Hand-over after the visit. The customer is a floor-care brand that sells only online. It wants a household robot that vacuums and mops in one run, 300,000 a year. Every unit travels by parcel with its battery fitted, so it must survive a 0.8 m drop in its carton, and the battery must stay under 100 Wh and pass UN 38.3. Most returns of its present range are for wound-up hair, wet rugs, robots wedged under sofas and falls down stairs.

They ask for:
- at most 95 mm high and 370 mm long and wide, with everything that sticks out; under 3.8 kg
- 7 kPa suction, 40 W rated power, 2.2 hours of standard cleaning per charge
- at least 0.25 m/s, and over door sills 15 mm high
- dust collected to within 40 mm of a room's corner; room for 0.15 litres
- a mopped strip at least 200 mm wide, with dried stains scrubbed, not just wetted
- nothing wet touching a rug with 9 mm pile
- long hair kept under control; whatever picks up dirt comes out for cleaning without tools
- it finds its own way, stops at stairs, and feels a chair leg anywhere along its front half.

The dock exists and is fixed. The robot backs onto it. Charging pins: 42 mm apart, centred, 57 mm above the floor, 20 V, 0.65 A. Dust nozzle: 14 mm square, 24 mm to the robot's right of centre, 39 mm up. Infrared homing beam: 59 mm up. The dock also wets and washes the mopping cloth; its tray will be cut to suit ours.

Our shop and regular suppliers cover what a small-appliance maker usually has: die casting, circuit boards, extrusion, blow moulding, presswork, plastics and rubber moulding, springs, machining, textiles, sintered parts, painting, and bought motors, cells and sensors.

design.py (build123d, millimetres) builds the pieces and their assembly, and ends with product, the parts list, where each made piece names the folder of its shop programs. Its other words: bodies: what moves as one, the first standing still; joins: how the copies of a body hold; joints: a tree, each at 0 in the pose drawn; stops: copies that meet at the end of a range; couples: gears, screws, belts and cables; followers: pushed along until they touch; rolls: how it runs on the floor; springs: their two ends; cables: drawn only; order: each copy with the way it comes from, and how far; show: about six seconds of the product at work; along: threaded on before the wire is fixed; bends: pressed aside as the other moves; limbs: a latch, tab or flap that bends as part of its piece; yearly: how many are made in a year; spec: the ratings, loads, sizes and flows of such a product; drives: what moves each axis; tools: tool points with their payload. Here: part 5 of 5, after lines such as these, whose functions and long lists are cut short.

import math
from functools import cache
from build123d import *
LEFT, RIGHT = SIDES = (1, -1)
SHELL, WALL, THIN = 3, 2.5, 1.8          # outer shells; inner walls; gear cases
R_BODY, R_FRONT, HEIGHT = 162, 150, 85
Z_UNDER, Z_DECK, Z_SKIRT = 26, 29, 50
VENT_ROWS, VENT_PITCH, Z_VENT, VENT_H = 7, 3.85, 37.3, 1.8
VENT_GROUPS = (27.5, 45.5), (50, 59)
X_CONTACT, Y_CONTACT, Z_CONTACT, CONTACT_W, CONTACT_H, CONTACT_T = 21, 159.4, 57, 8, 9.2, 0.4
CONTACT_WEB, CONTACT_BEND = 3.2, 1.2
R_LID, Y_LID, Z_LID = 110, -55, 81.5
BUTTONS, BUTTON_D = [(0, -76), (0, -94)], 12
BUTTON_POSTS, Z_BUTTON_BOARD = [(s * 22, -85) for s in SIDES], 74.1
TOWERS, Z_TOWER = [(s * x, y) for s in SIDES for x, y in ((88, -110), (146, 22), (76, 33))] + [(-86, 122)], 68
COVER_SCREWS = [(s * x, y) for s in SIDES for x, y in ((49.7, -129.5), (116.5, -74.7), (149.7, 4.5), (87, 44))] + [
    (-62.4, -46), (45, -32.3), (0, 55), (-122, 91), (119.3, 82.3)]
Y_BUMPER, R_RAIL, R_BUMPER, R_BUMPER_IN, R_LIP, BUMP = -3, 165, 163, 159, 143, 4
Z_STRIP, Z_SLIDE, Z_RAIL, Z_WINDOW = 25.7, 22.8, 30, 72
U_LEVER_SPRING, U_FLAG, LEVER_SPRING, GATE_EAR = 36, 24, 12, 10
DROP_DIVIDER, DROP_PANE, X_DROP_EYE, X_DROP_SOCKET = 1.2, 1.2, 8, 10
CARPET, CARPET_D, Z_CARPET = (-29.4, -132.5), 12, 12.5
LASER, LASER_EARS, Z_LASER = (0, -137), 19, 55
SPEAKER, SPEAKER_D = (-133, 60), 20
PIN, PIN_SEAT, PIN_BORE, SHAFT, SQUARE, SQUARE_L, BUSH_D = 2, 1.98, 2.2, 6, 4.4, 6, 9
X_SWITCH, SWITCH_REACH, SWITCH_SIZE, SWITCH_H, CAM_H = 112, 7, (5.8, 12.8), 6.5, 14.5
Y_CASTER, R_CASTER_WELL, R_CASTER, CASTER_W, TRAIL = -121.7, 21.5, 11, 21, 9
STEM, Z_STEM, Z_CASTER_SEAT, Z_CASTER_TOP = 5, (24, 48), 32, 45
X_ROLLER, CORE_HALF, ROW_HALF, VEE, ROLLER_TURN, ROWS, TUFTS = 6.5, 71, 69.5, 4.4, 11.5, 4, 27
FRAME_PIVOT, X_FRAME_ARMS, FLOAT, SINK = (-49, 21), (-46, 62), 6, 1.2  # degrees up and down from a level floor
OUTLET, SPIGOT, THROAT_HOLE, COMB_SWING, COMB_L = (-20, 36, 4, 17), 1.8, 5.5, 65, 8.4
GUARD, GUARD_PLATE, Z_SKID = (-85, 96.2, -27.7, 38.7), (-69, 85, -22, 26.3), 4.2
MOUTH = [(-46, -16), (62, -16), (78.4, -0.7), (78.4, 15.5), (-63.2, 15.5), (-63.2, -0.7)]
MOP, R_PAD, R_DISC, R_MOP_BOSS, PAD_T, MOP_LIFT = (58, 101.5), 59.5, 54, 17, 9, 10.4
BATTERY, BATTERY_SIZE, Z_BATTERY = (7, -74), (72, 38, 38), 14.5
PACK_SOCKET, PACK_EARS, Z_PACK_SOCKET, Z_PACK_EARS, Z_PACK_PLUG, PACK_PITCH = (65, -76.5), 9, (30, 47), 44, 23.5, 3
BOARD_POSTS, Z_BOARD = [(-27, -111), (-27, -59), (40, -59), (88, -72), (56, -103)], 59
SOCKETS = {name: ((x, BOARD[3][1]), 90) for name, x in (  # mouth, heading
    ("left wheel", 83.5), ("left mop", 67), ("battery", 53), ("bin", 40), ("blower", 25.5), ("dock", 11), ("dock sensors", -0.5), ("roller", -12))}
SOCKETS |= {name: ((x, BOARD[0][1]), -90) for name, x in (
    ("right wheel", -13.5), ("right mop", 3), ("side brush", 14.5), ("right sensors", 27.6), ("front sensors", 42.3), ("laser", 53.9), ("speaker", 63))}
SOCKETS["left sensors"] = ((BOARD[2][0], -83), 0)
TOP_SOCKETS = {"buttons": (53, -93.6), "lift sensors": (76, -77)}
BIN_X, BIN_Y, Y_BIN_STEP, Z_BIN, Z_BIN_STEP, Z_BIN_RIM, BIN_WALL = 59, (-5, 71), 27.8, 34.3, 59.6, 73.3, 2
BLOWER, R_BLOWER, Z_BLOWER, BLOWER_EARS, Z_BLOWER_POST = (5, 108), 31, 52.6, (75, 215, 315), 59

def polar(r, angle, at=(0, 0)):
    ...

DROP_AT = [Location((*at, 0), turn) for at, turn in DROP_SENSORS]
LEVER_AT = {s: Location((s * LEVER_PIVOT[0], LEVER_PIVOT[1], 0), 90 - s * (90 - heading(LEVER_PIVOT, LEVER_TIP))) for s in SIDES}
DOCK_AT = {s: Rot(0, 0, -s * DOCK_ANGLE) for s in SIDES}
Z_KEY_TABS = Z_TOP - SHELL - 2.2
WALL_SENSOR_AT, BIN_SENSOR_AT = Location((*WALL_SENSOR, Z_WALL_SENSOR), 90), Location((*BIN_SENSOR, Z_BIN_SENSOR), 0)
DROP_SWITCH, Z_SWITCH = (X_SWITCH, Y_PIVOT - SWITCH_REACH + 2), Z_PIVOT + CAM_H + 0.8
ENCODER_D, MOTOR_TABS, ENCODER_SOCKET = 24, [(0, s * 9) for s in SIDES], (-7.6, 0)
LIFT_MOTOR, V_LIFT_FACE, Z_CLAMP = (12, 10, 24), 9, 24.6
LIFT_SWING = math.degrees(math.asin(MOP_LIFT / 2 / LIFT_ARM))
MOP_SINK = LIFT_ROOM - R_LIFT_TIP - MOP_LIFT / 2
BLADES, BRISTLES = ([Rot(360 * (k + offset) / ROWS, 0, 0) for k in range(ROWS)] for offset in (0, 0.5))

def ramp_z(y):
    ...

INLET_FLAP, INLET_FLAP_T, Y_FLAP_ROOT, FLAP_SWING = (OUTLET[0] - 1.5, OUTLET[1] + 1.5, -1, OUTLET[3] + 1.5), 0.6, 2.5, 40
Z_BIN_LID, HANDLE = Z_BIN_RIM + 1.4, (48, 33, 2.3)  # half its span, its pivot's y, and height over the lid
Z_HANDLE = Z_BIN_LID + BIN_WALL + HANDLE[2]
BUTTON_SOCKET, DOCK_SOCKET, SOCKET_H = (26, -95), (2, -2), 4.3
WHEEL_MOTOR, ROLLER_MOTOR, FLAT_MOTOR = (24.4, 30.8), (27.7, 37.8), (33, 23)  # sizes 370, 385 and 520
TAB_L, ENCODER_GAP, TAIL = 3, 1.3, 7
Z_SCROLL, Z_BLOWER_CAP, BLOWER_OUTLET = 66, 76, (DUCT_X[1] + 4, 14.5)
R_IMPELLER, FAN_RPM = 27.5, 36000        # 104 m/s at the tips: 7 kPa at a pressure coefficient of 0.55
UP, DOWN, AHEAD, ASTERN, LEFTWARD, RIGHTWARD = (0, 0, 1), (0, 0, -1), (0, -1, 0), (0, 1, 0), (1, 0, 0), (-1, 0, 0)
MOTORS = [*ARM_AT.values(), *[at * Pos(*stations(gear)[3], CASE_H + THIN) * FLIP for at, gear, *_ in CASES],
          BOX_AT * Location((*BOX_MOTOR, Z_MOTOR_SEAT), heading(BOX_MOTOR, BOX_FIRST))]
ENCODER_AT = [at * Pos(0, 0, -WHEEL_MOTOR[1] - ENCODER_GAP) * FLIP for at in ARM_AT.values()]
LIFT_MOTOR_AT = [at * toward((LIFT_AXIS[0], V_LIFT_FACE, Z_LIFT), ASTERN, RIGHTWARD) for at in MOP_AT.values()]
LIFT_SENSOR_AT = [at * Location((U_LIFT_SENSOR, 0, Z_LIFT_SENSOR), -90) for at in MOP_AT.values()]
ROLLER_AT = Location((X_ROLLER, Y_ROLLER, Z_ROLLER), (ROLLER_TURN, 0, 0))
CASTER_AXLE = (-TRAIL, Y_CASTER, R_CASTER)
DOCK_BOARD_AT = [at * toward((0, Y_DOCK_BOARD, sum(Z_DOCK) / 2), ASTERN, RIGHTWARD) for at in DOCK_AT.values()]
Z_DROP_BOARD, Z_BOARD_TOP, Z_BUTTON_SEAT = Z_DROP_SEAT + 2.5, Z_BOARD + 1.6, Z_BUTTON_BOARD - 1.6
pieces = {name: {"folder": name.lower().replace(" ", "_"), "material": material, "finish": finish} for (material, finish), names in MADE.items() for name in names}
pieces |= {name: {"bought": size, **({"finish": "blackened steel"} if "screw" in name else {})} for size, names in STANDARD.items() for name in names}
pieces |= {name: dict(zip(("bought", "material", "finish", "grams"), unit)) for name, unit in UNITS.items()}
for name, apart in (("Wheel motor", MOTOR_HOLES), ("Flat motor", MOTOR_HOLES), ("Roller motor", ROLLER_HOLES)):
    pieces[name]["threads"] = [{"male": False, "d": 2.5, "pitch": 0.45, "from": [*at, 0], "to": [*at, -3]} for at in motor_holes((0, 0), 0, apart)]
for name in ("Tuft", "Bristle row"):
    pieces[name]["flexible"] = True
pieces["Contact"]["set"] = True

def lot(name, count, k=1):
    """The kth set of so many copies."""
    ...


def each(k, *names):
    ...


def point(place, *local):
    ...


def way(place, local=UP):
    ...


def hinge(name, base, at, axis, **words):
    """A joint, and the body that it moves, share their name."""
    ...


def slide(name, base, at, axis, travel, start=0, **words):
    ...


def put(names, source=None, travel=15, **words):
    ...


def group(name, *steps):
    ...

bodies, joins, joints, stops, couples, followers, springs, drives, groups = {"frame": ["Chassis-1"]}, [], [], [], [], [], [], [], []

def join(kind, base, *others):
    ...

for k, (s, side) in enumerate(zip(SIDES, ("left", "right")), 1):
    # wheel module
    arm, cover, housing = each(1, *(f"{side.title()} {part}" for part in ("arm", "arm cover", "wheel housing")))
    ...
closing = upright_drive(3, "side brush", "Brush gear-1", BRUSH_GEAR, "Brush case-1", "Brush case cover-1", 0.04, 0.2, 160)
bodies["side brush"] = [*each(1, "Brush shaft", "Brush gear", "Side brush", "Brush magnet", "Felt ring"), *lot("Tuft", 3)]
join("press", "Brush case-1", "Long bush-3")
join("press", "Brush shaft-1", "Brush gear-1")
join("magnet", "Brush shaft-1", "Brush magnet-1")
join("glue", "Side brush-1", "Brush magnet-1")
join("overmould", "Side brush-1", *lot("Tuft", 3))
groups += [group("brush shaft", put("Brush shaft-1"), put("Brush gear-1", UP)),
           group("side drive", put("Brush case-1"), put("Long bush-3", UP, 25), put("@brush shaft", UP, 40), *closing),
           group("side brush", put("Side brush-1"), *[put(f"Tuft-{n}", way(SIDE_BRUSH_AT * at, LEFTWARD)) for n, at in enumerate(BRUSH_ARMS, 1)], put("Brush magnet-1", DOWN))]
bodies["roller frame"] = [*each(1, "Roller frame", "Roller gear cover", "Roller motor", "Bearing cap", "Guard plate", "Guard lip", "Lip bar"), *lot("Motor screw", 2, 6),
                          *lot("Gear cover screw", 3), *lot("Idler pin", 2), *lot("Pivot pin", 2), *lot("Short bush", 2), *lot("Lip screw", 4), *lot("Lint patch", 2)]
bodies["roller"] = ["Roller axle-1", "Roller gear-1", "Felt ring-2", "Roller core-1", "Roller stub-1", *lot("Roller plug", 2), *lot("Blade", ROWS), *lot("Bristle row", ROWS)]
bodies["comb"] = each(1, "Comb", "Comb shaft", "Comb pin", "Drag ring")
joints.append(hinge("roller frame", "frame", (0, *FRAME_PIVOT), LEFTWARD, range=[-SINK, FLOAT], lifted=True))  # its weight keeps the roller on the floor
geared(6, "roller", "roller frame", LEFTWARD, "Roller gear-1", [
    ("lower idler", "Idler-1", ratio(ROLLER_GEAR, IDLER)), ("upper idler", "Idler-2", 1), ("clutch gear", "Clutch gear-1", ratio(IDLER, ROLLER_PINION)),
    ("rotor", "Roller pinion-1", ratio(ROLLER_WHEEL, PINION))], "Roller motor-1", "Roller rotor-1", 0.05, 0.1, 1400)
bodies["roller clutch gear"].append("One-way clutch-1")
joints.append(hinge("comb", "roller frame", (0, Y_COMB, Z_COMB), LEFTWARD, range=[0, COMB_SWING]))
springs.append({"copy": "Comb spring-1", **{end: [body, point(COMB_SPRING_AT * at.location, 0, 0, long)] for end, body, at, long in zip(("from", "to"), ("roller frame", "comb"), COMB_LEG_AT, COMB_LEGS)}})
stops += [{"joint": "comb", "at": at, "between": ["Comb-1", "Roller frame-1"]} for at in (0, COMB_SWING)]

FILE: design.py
stops += [{"joint": "roller frame", "at": -SINK, "between": ["Guard plate-1", "Guard frame-1"]}, {"joint": "roller frame", "at": FLOAT, "between": ["Roller frame-1", "Chassis-1"]}]
join("press", "Roller frame-1", "Short bush-1", *lot("Pivot pin", 2))
join("press", "Bearing cap-1", "Short bush-2")
join("press", "Roller gear cover-1", *lot("Idler pin", 2))
join("press", "Roller axle-1", "Roller gear-1")
join("press", "Clutch gear-1", "One-way clutch-1")
join("press", "Comb-1", "Comb pin-1")
join("press", "Roller plug-1", "Roller stub-1")
join("glue", "Chassis-1", "Throat-1")
join("press", "Roller core-1", *lot("Roller plug", 2), *lot("Bristle row", ROWS))  # the tufts are stapled in
join("glue", "Roller core-1", *lot("Blade", ROWS))
join("snap", "Roller frame-1", "Guard plate-1")  # a detent that a hand pulls off
join("glue", "Lip bar-1", *lot("Lint patch", 2))
groups += [group("clutch", put("Clutch gear-1"), put("One-way clutch-1", RIGHTWARD)), group("roller axle", put("Roller axle-1"), put("Roller gear-1", RIGHTWARD)),
           group("comb", put("Comb-1"), put("Drag ring-1", RIGHTWARD), put("Comb spring-1", LEFTWARD)),
           *[group(f"idler {k}", put(f"Idler pin-{k}"), put(f"Idler-{k}", RIGHTWARD)) for k in (1, 2)],
           group("gear cover", put("Roller gear cover-1"), put("@idler 1", LEFTWARD), put("@idler 2", LEFTWARD)),
           group("roller module", put("Roller frame-1"), put("Short bush-1", RIGHTWARD), put("Pivot pin-1", RIGHTWARD), put("Pivot pin-2", LEFTWARD), put("@comb", DOWN, 45),
                 put("Comb pin-1", LEFTWARD), put("Comb shaft-1", RIGHTWARD, 30), put(each(1, "Roller motor", "Roller rotor"), LEFTWARD), put(lot("Motor screw", 2, 6), RIGHTWARD),
                 put("Roller pinion-1", RIGHTWARD), put("@clutch", RIGHTWARD, 20), put("@roller axle", RIGHTWARD, 25), put("@gear cover", RIGHTWARD), put(lot("Gear cover screw", 3), RIGHTWARD),
                 put("Felt ring-2", LEFTWARD)),
           group("idle end", put("Bearing cap-1"), put("Short bush-2", RIGHTWARD), put("Roller stub-1", LEFTWARD, 20), put("Roller plug-1", RIGHTWARD)),
           group("roller", put("Roller core-1"), *[put(f"{name}-{n}", way(ROLLER_AT * at, DOWN)) for name, rows in (("Blade", BLADES), ("Bristle row", BRISTLES)) for n, at in enumerate(rows, 1)],
                 put("@idle end", LEFTWARD), put("Roller plug-2", RIGHTWARD)),
           group("guard plate", put("Guard plate-1"), put("Guard lip-1", DOWN), put("Lip bar-1", DOWN), put(lot("Lip screw", 4), DOWN), put(lot("Lint patch", 2), DOWN))]

# caster, bumper, fan, bin and covers
bodies |= {"caster": each(1, "Caster fork", "Caster stem", "Caster clip", "Caster pin"), "caster roller": ["Caster roller-1"], "fan": ["Impeller-1"],
           "bumper": [*each(1, "Bumper", "Bumper window", "Bumper strip"), *lot("Strip screw", 6)], "lid": ["Lid-1", *lot("Lid magnet", 4, 2)], "handle": ["Bin handle-1"],
           "bin": [*each(1, "Bin", "Filter", "Filter seal", "Lid gasket", "Bin lid", "Port gasket", "Emptying flap", "Inlet flap"), *lot("Handle pin", 2)]}
joints += [hinge("caster", "frame", (0, Y_CASTER, Z_CASTER_SEAT), UP), hinge("caster roller", "caster", CASTER_AXLE, ASTERN), hinge("fan", "frame", (*BLOWER, Z_SCROLL), DOWN),
           slide("bumper", "frame", (0, -R_BUMPER, Z_RAIL), ASTERN, BUMP),  # it also cocks by 1.7 degrees in its slots when struck on one side
           slide("lid", "frame", (0, 0, Z_LID), UP, 90, loose=True),  # four pairs of magnets hold it down
           slide("bin", "frame", (0, HANDLE[1], Z_BIN), UP, 60, loose=True, after={"lid": 90}),
           hinge("handle", "bin", (0, HANDLE[1], Z_HANDLE), RIGHTWARD, range=[0, 90], holds_by="hand", after={"lid": 90})]
stops += [{"joint": "bumper", "at": at, "between": ["Bumper strip-1", "Chassis-1"]} for at in (0, BUMP)]
drives.append({"joint": "fan", "by": ["Blower-1", "Impeller-1"], "rated": 0.007, "peak": 0.02, "speed": 6 * FAN_RPM})
join("press", "Caster fork-1", "Caster stem-1")
join("snap", "Caster fork-1", "Caster pin-1")
join("glue", "Bumper-1", "Bumper window-1")
join("glue", "Top shell-1", *lot("Lid magnet", 4))
join("glue", "Lid-1", *lot("Lid magnet", 4, 2))
join("glue", "Chassis-1", "Carpet sensor-1", "Speaker-1", "Duct gasket-1")
join("glue", "Bottom cover-1", "Battery pad-1")
join("glue", "Inlet duct-1", "Blower seal-1")
join("snap", "Bottom cover-1", "Guard frame-1")
join("snap", "Bin-1", "Bin lid-1")
join("glue", "Bin lid-1", "Lid gasket-1")
join("glue", "Bin-1", "Port gasket-1", "Emptying flap-1", "Inlet flap-1")
join("glue", "Filter-1", "Filter seal-1")
join("press", "Battery socket-1", "Battery plug-1")
for k in range(1, len(DROP_AT) + 1):
    join("glue", f"Drop holder-{k}", *lot("Drop window", 2, k))
    groups.append(group(f"drop sensor {k}", put(f"Drop holder-{k}"), put(lot("Drop window", 2, k), DOWN)))
join("press", "Bin lid-1", *lot("Handle pin", 2))
groups += [group("caster roller", put("Caster roller-1"), put("Caster pin-1", ASTERN, 30)),
           group("caster", put("Caster fork-1"), put("Caster stem-1", UP), put("@caster roller", DOWN, 20)),
           group("blower", put(each(1, "Blower", "Impeller")), put(lot("Grommet", 3), UP), put(lot("Spacer", 3), UP)),
           group("rear panel", put("Rear panel-1"), *[put(f"Dock lens-{k}", way(at, ASTERN)) for k, at in enumerate(DOCK_AT.values(), 1)],
                 *[put(f"Dock board-{k}", way(at, AHEAD)) for k, at in enumerate(DOCK_AT.values(), 1)], put(lot("Contact", 2), ASTERN)),
           group("top shell", put("Top shell-1"), put(lot("Lid magnet", 4), UP), put("Button pad-1", DOWN), put("Button board-1", DOWN), put(lot("Button screw", 2), DOWN)),
           group("bumper", put("Bumper-1"), put("Bumper window-1", AHEAD, 150)), group("bottom cover", put("Bottom cover-1"), put("Battery pad-1", UP)),
           group("bin lid", put("Bin lid-1"), put("Lid gasket-1", DOWN), put("Bin handle-1", UP), put("Handle pin-1", LEFTWARD), put("Handle pin-2", RIGHTWARD)),
           group("filter", put("Filter-1"), put("Filter seal-1", ASTERN)),
           group("bin", put("Bin-1"), put("Port gasket-1", ASTERN), put("Emptying flap-1", ASTERN), put("Inlet flap-1", UP), put("@filter", UP, 45), put("@bin lid", UP)),
           group("lid", put("Lid-1"), put(lot("Lid magnet", 4, 2), DOWN))]

order = [*groups, put("Chassis-1"), put("@caster", DOWN, 35), put("Caster clip-1", ASTERN), put("Carpet sensor-1", DOWN),
         put("Counterweight-1", UP, 35), put(lot("Weight washer", 2), UP), put(lot("Weight screw", 2), UP), put("Battery socket-1", UP, 30), put(lot("Socket screw", 2), UP),
         *[put(f"@drop sensor {k}", UP, 25) for k in (1, 2, 3)], put(lot("Drop board", 3), UP), put(lot("Drop screw", 3), UP),
         put(lot("Light gate", 2), UP), put(lot("Gate screw", 2), UP), put(lot("Lever spring", 2), UP), put(lot("Bumper lever", 2), UP), put(lot("Lever washer", 2), UP),
         put(lot("Lever screw", 2), UP), put("@roller module", DOWN, 70), put(lot("Pivot cap", 2), DOWN), put(lot("Pivot screw", 2), DOWN), put("Throat-1", UP, 40),
         put("@left module", UP, 85), put("@right module", path=[[0, 0, 10], [0, -1.2, 0], [0, 0, 75]]),
         put("@left housing", UP, 45), put("@right housing", UP, 45), put(lot("Housing screw", 6), UP),
         put(lot("Wheel spring", 2), UP), put("@side drive", UP, 75), put("@left mop drive", UP, 75), put("@right mop drive", UP, 75), put(lot("Ear screw", 9), UP),
         put("Duct gasket-1", UP, 55), put("Inlet duct-1", UP, 55), put(lot("Duct screw", 2), DOWN), put("Blower seal-1", UP), put("@blower", UP, 30),
         put(lot("Blower washer", 3), UP), put(lot("Blower screw", 3), UP), put("@rear panel", UP, 65),
         put("Exhaust duct-1", UP, 55), put(lot("Exhaust screw", 2), UP), put(["Laser-1", "Speaker-1", *lot("Proximity sensor", 2)], UP, 55),
         put(lot("Laser screw", 2) + lot("Sensor screw", 2), UP), put("Main board-1", UP, 25), put(lot("Board screw", len(BOARD_POSTS)), UP),
         put("@top shell", UP, 60), put(lot("Tower screw", len(TOWERS)), DOWN, 55), put("@bumper", AHEAD, 160), put("Bumper strip-1", DOWN, 20), put(lot("Strip screw", 6), DOWN),
         put("Battery-1", DOWN, 45), put("Battery plug-1", DOWN, 25), put("@bottom cover", DOWN, 30), put(lot("Cover screw", len(COVER_SCREWS)), DOWN),
         put("@roller", path=[[SQUARE_L + 0.2, 0, 0], [0, 0, -45]]), put("@guard plate", DOWN, 25),
         put("Guard frame-1", DOWN, 30, turn={"at": [0, GUARD[3], ramp_z(GUARD[3])], "axis": list(LEFTWARD), "angle": 35}),
         put("Felt ring-1", DOWN), put("@side brush", DOWN), put("@left pad", DOWN, 25), put("@right pad", DOWN, 25), put("@bin", UP, 55), put("@lid", UP)]

# Rails: the pack gives 14.4 V (12 to 16.8), 10 A at most, through a 10 A fuse and a main transistor; the start key or the dock turns that on, and
# the processor holds it on or lets it go. All drives at their limits and the logic take 7.9 A. Standard cleaning, with the blower at half speed,
# takes 21 W, so the 50 Wh last 2.4 hours. The dock gives 20 V, 0.65 A to the charger, which the pack's thermistor, a timer or the processor stops.
# A step-down converter makes 3.3 V, 1 A for processor, radio, sensors, amplifier and the main board's own inertial sensor.
# Motors, each on its own H-bridge (3.6 A), whose shunt limits it to its peak torque: the wheels (0.65 A) by "left wheel" and "right wheel", which
# also carry their Hall encoders and drop switches; the roller (1.8 A) by "roller"; the side brush (0.49 A) by "side brush"; each mop (0.65 A)
# and its lift (0.16 A, chopped to 12 V) by "left mop" and "right mop". The processor reads the shunts of roller, side brush, mops and lifts, and stops
# a motor that jams. The blower (2.4 A) has its own driver: "blower" brings it the pack's volts, speed command and speed signal.
# Inputs, each with three pins of its own: drop sensors, light gates, wall and carpet sensors by "left sensors", "right sensors" and "front sensors";
# then "dock sensors", "lift sensors" (pad up), "bin", "laser" and "buttons". There are no brakes and no stop button: a key, a dropped wheel or a cliff
# makes the processor shut the bridges, and a long press cuts the main transistor. Cables of 2.4 mm are sleeved bundles: supply, ground and signals.
def cable(d, finish, *corners, end="frame"):
    """Straight runs, and bends of more than three diameters; its last point is on the body named."""
    path = [Vector(c) for c in corners]
    runs = [(b - a).normalized() for a, b in zip(path, path[1:])]
    through = [(path[0], runs[0])]
    for corner, before, after in zip(path[1:], runs, runs[1:]):
        reach = 3.2 * d * math.tan(math.radians(before.get_angle(after)) / 2)
        through += [(corner - before * reach, before), (corner + after * reach, after)]
    through.append((path[-1], runs[-1]))
    return {"d": d, "finish": finish, "through": [[end if k == len(through) else "frame", [round(v, 2) for v in at], [round(v, 3) for v in to]] for k, (at, to) in enumerate(through, 1)]}


def plug(socket, across=0, out=8):
    """The first run, out of a socket of the main board."""
    at = Location((*SOCKETS[socket][0], Z_BOARD_TOP + 2.5), SOCKETS[socket][1])
    return point(at, 0, across, 0), point(at, out, across, 0)


def top_plug(socket, across, z):
    """The first run, up out of an upright socket."""
    x, y = TOP_SOCKETS[socket]
    return (x + across, y, Z_BOARD_TOP + SOCKET_H), (x + across, y, z)


def left_way(lane, z):
    """Aft between the bin's well and the left wheel."""
    return (85 + lane, -22, z), (85 + lane, 46, z)


def right_way(lane, z, to=46):
    """Round the side brush's motor, and aft between the roller's gearbox and the right wheel."""
    return (-46, -125 - lane, z), (-77 - lane, -98, z), (-88 - lane, -62, z), *[(-88 - lane, to, z)] * (to > -62)


def tab(motor, length, side):
    return point(MOTORS[motor], *MOTOR_TABS[side], -length - TAB_L + 1)


def from_above(at, z):
    return (*at[:2], z), at


def leads(start, way, ends, d=1.3):
    """A red and a black wire, one over the other; start is (socket, across, out)."""
    socket, across, out = start
    return [cable(d, colour, *plug(socket, across + s * 0.8, out), *[(x, y, z + s * d / 2) for x, y, z in way], *end) for s, colour, end in zip(SIDES, (RED, SLEEVE), ends)]


def flat_tabs(motor):
    return [[tab(motor, FLAT_MOTOR[1], k)] for k in range(2)]


def lift_tabs(k):
    return [from_above(point(LIFT_MOTOR_AT[k], s * 4, 0, -LIFT_MOTOR[2] - 1), 73) for s in SIDES]


def to_gate(s):
    return *from_above(point(LEVER_AT[s], U_FLAG - 4.5, s * 14, Z_DECK + 5), 50), point(LEVER_AT[s], U_FLAG - 4.5, s * 5.1, Z_DECK + 5)


def to_drop(k, inward):
    return point(DROP_AT[k], X_DROP_SOCKET, inward * 16, 51.5), *from_above(point(DROP_AT[k], X_DROP_SOCKET, 0, Z_DROP_BOARD + SOCKET_H), 49.6)


def to_dock(k):
    at = DOCK_BOARD_AT[k] * Pos(*DOCK_SOCKET, -1.5)
    return *from_above(point(at, 17, 0, 0), 72), point(at)


def to_encoder(k):
    return [point(ENCODER_AT[k], *ENCODER_SOCKET, 1.2 + SOCKET_H + out) for out in (7.5, 0)]


def battery_wires(n, d, finish):
    """Pin n of three: from the board to the socket, and the pack's own lead, which hangs in a loop under its plug."""
    (x, y), end, low = (PACK_SOCKET[0] - n * PACK_PITCH, PACK_SOCKET[1]), BATTERY[0] + BATTERY_SIZE[0] / 2, 16.5
    start, turn = plug("battery", n * PACK_PITCH, 8)
    return [cable(d, finish, start, turn, (*turn[:2], 52.5), (turn[0] + 6, -50, 52.5), (x, y + 14, 52.5), *from_above((x, y, Z_PACK_SOCKET[1]), 52.5)),
            cable(d, finish, (end, y + n * PACK_PITCH, 31), (end + 5.5, y + n * PACK_PITCH, 31), (end + 5.5, y + n * PACK_PITCH, low), (x, y, low), (x, y, Z_PACK_PLUG))]


def switch_tabs(side):
    return [from_above((side * X_SWITCH, DROP_SWITCH[1] + s * 5, Z_SWITCH + SWITCH_H + TAB_L), 72 + s) for s in SIDES]


RED, SLEEVE = "red plastic", "black rubber"
PAST_MOP = (60, 86)
ROLLER_TABS = [tab(5, ROLLER_MOTOR[1], k) for k in range(2)]
cables = [
    *battery_wires(1, 1.6, SLEEVE), *battery_wires(0, 1, "yellow plastic"), *battery_wires(-1, 1.6, RED),
    cable(2.4, SLEEVE, *plug("left wheel", out=10), (69.5, -39, 57), *to_encoder(0), end="left arm"),
    cable(2.4, SLEEVE, *plug("right wheel"), *right_way(0, 62, -62)[:2], (-69, -54, 60), *to_encoder(1), end="right arm"),
    *leads(("left wheel", 5, 8), [(101, -39, 72)], switch_tabs(LEFT), 1),
    *leads(("right wheel", 5, 8), [*right_way(2, 64.5)[:2], (-97, -75, 72)], switch_tabs(RIGHT), 1),
    cable(1.3, RED, *plug("roller", -1, 6), (-12, *ROLLER_TABS[1][1:]), ROLLER_TABS[1], end="roller frame"),
    cable(1.3, SLEEVE, *plug("roller", 1, 4), (-26, -44, 62), (-29.5, -34, 60.5), ROLLER_TABS[0], end="roller frame"),
    *leads(("side brush", 0, 8), [right_way(0, 69)[0], (-45, -104, 72.5)], flat_tabs(4)),
    *leads(("left mop", -2, 8), [*left_way(3, 68), (89, 54, 77.3)], flat_tabs(2)),
    *leads(("right mop", -2, 8), [*right_way(3, 67), (-90, 54, 77.3)], flat_tabs(3)),
    *leads(("left mop", 2, 8), left_way(0, 66), lift_tabs(0), 1),
    *leads(("right mop", 2, 8), [*right_way(0.5, 66), (-73, 64, 73)], lift_tabs(1), 1),
    cable(2.4, SLEEVE, *plug("blower", out=24), (85, -25, 72), left_way(0, 72)[1], (*PAST_MOP, 71.2), (*polar(17, -25, BLOWER), 71)),
    *[cable(1.3, colour, *plug("dock", s, 22), (88 + s, -27, 75), left_way(3 + s, 75)[1], (*PAST_MOP, 75.8 + 0.7 * s), (24, 138 + s, 75.5),
            *from_above((s * X_CONTACT, Y_CONTACT - 10, Z_CONTACT + 2.8), 72), (s * X_CONTACT, Y_CONTACT - CONTACT_WEB - CONTACT_T, Z_CONTACT + 2.8)) for s, colour in zip(SIDES, (SLEEVE, RED))],
    cable(2.4, SLEEVE, *plug("dock sensors", -1.9, 20), (91, -29, 71), left_way(6, 71)[1], (*PAST_MOP, 73.4), (30, 108, 77.5), *to_dock(0)),
    cable(2.4, SLEEVE, *plug("dock sensors", 1.9, 18), (93, -31, 73), left_way(8, 73)[1], (*PAST_MOP, 77.7), (24, 130, 75.5), *to_dock(1)),
    cable(2.4, SLEEVE, *top_plug("lift sensors", -1.9, 73.5), (80, -50, 73.5), (83.5, 46, 76), (62, 82, 76.5), (27, 97, 75), point(LIFT_SENSOR_AT[0], 0, -17, 5), point(LIFT_SENSOR_AT[0], 0, -3, 5)),
    cable(2.4, SLEEVE, *top_plug("lift sensors", 1.9, 73.5), (82.5, -50, 73.5), (81, 46, 73.5), (66, 80, 77), (-10, 84, 76.5), point(LIFT_SENSOR_AT[1], 0, -14, 5), point(LIFT_SENSOR_AT[1], 0, -3, 5)),
    cable(2.4, SLEEVE, *plug("bin", out=12), point(BIN_SENSOR_AT, 0, -10, 4), point(BIN_SENSOR_AT, 0, -3, 4)),
    cable(2.4, SLEEVE, *plug("left sensors", 1.9, 8), *to_drop(1, -1)),
    cable(2.4, SLEEVE, *plug("left sensors", -1.9), (103, -95, 52), *to_gate(LEFT)),
    cable(2.4, SLEEVE, *plug("front sensors", 1.9, 10), (12, -127, 52.5), *to_drop(0, 1)[1:]),
    cable(2.4, SLEEVE, *plug("front sensors", -1.9), (12, -124, 53), *from_above((*CARPET, Z_UNDER), 52)),
    cable(2.4, SLEEVE, *plug("right sensors", 3.75, 9), (10, -125, 56), (-44, -124, 54), *to_gate(RIGHT)),
    cable(2.4, SLEEVE, *plug("right sensors"), *right_way(0, 57)[:2], *to_drop(2, 1)),
    cable(2.4, SLEEVE, *plug("right sensors", -3.75), *right_way(2, 72, -62), (-128, -46, 72), *from_above(point(WALL_SENSOR_AT, 0, -2, 8), 69)),
    cable(2.4, SLEEVE, *plug("laser", out=14), (LASER[0] + 30, LASER[1], Z_LASER + 7), (LASER[0] + 15, LASER[1], Z_LASER + 7)),
    *leads(("speaker", 0, 10), right_way(2, 59.5, 51), [from_above((*polar(SPEAKER_D / 2 - 0.6, a, SPEAKER), Z_DECK + 4), 55) for a in (-60, -80)], 1),

    # The buttons' lead lies in a long loop, so that the top shell can stand beside the robot while it is plugged in.
    cable(2.4, SLEEVE, *top_plug("buttons", 0, 73), (108, -93, 73), (108, -74, 70.5), (40, -74, 72.5), (40, BUTTON_SOCKET[1], Z_BUTTON_SEAT - 1.5), (*BUTTON_SOCKET, Z_BUTTON_SEAT - 1.5)),
]

product = {
    "name": "Slim robot vacuum and mop",
    "yearly": 300000,
    "pieces": pieces, "bodies": bodies, "joins": joins, "joints": joints, "stops": stops, "couples": couples, "followers": followers, "springs": springs,
    "drives": drives, "cables": cables, "order": order,
    "bends": [["Throat-1", "Roller frame-1"], *[[row, "Comb-1"] for row in lot("Bristle row", ROWS)]],
    "limbs": [{"name": name, "of": "Button pad-1", "box": [[min(s * 17, -s * 7), y - 6.5, Z_BUTTON_BOARD], [max(s * 17, -s * 7), y + 6.5, HEIGHT]],
               "at": [s * 17, y, Z_KEY_TABS + 0.5], "axis": [0, -s, 0], "range": [0, 1.8]} for name, s, (_, y) in zip(("start key", "home key"), SIDES, BUTTONS)]
    + [{"name": "inlet flap", "of": "Inlet flap-1", "box": [[INLET_FLAP[0] - 1, Y_FLAP_ROOT, -1], [INLET_FLAP[1] + 1, INLET_FLAP[3] + 1, 2]],
        "at": [0, Y_FLAP_ROOT, Z_BIN_STEP + BIN_WALL + INLET_FLAP_T], "axis": list(LEFTWARD), "range": [0, FLAP_SWING]}],
    "rolls": {"along": list(AHEAD), "wheels": [["left wheel", "Tyre-1"], ["right wheel", "Tyre-2"]]},
    "tools": [{"on": "Bin-1", "at": [0, HANDLE[1], Z_BIN_STEP], "payload_kg": 0.15}],
    "show": [{"move": {"caster": -90, "fan": 720, "inlet flap": FLAP_SWING, "side brush": 240, "left mop": 180, "right mop": -180, "roller": 360}, "seconds": 1},
             {"move": {"roll": 330, "fan": 3600, "side brush": 1440, "left mop": 1080, "right mop": -1080, "roller": 2160, "caster roller": 1720}, "seconds": 3, "steady": True},
             {"move": {"bumper": BUMP}, "seconds": 0.3},
             {"move": {"bumper": 0, "left mop lever": 2 * LIFT_SWING, "right mop lever": 2 * LIFT_SWING, "roller frame": FLOAT / 2}, "seconds": 1},
             {"move": {"roll": 180, "comb": COMB_SWING, "roller": 1440, "side brush": 1800, "fan": 5400}, "seconds": 1.5}],
    "spec": {"size": [330, 330, HEIGHT], "grams": 3300, "volts": 14.4, "watts": 40, "run_hours": 2.2,
             "work": [{"drive": "left mop lever", "by": "motor", "out": "left mop lift", "travel": MOP_SINK + MOP_LIFT, "newtons": 5.2, "rated": 100}],
             "flows": [{"of": "air", "bar": 0.07, "in": [X_ROLLER, MOUTH[0][1] + 2, Z_SKID + 1], "out": [*polar(R_BODY - SHELL - 3, sum(VENT_GROUPS[0]) / 2), Z_VENT + 3 * VENT_PITCH], "bore": 8,
                        "open": {"inlet flap": FLAP_SWING}}]},
}
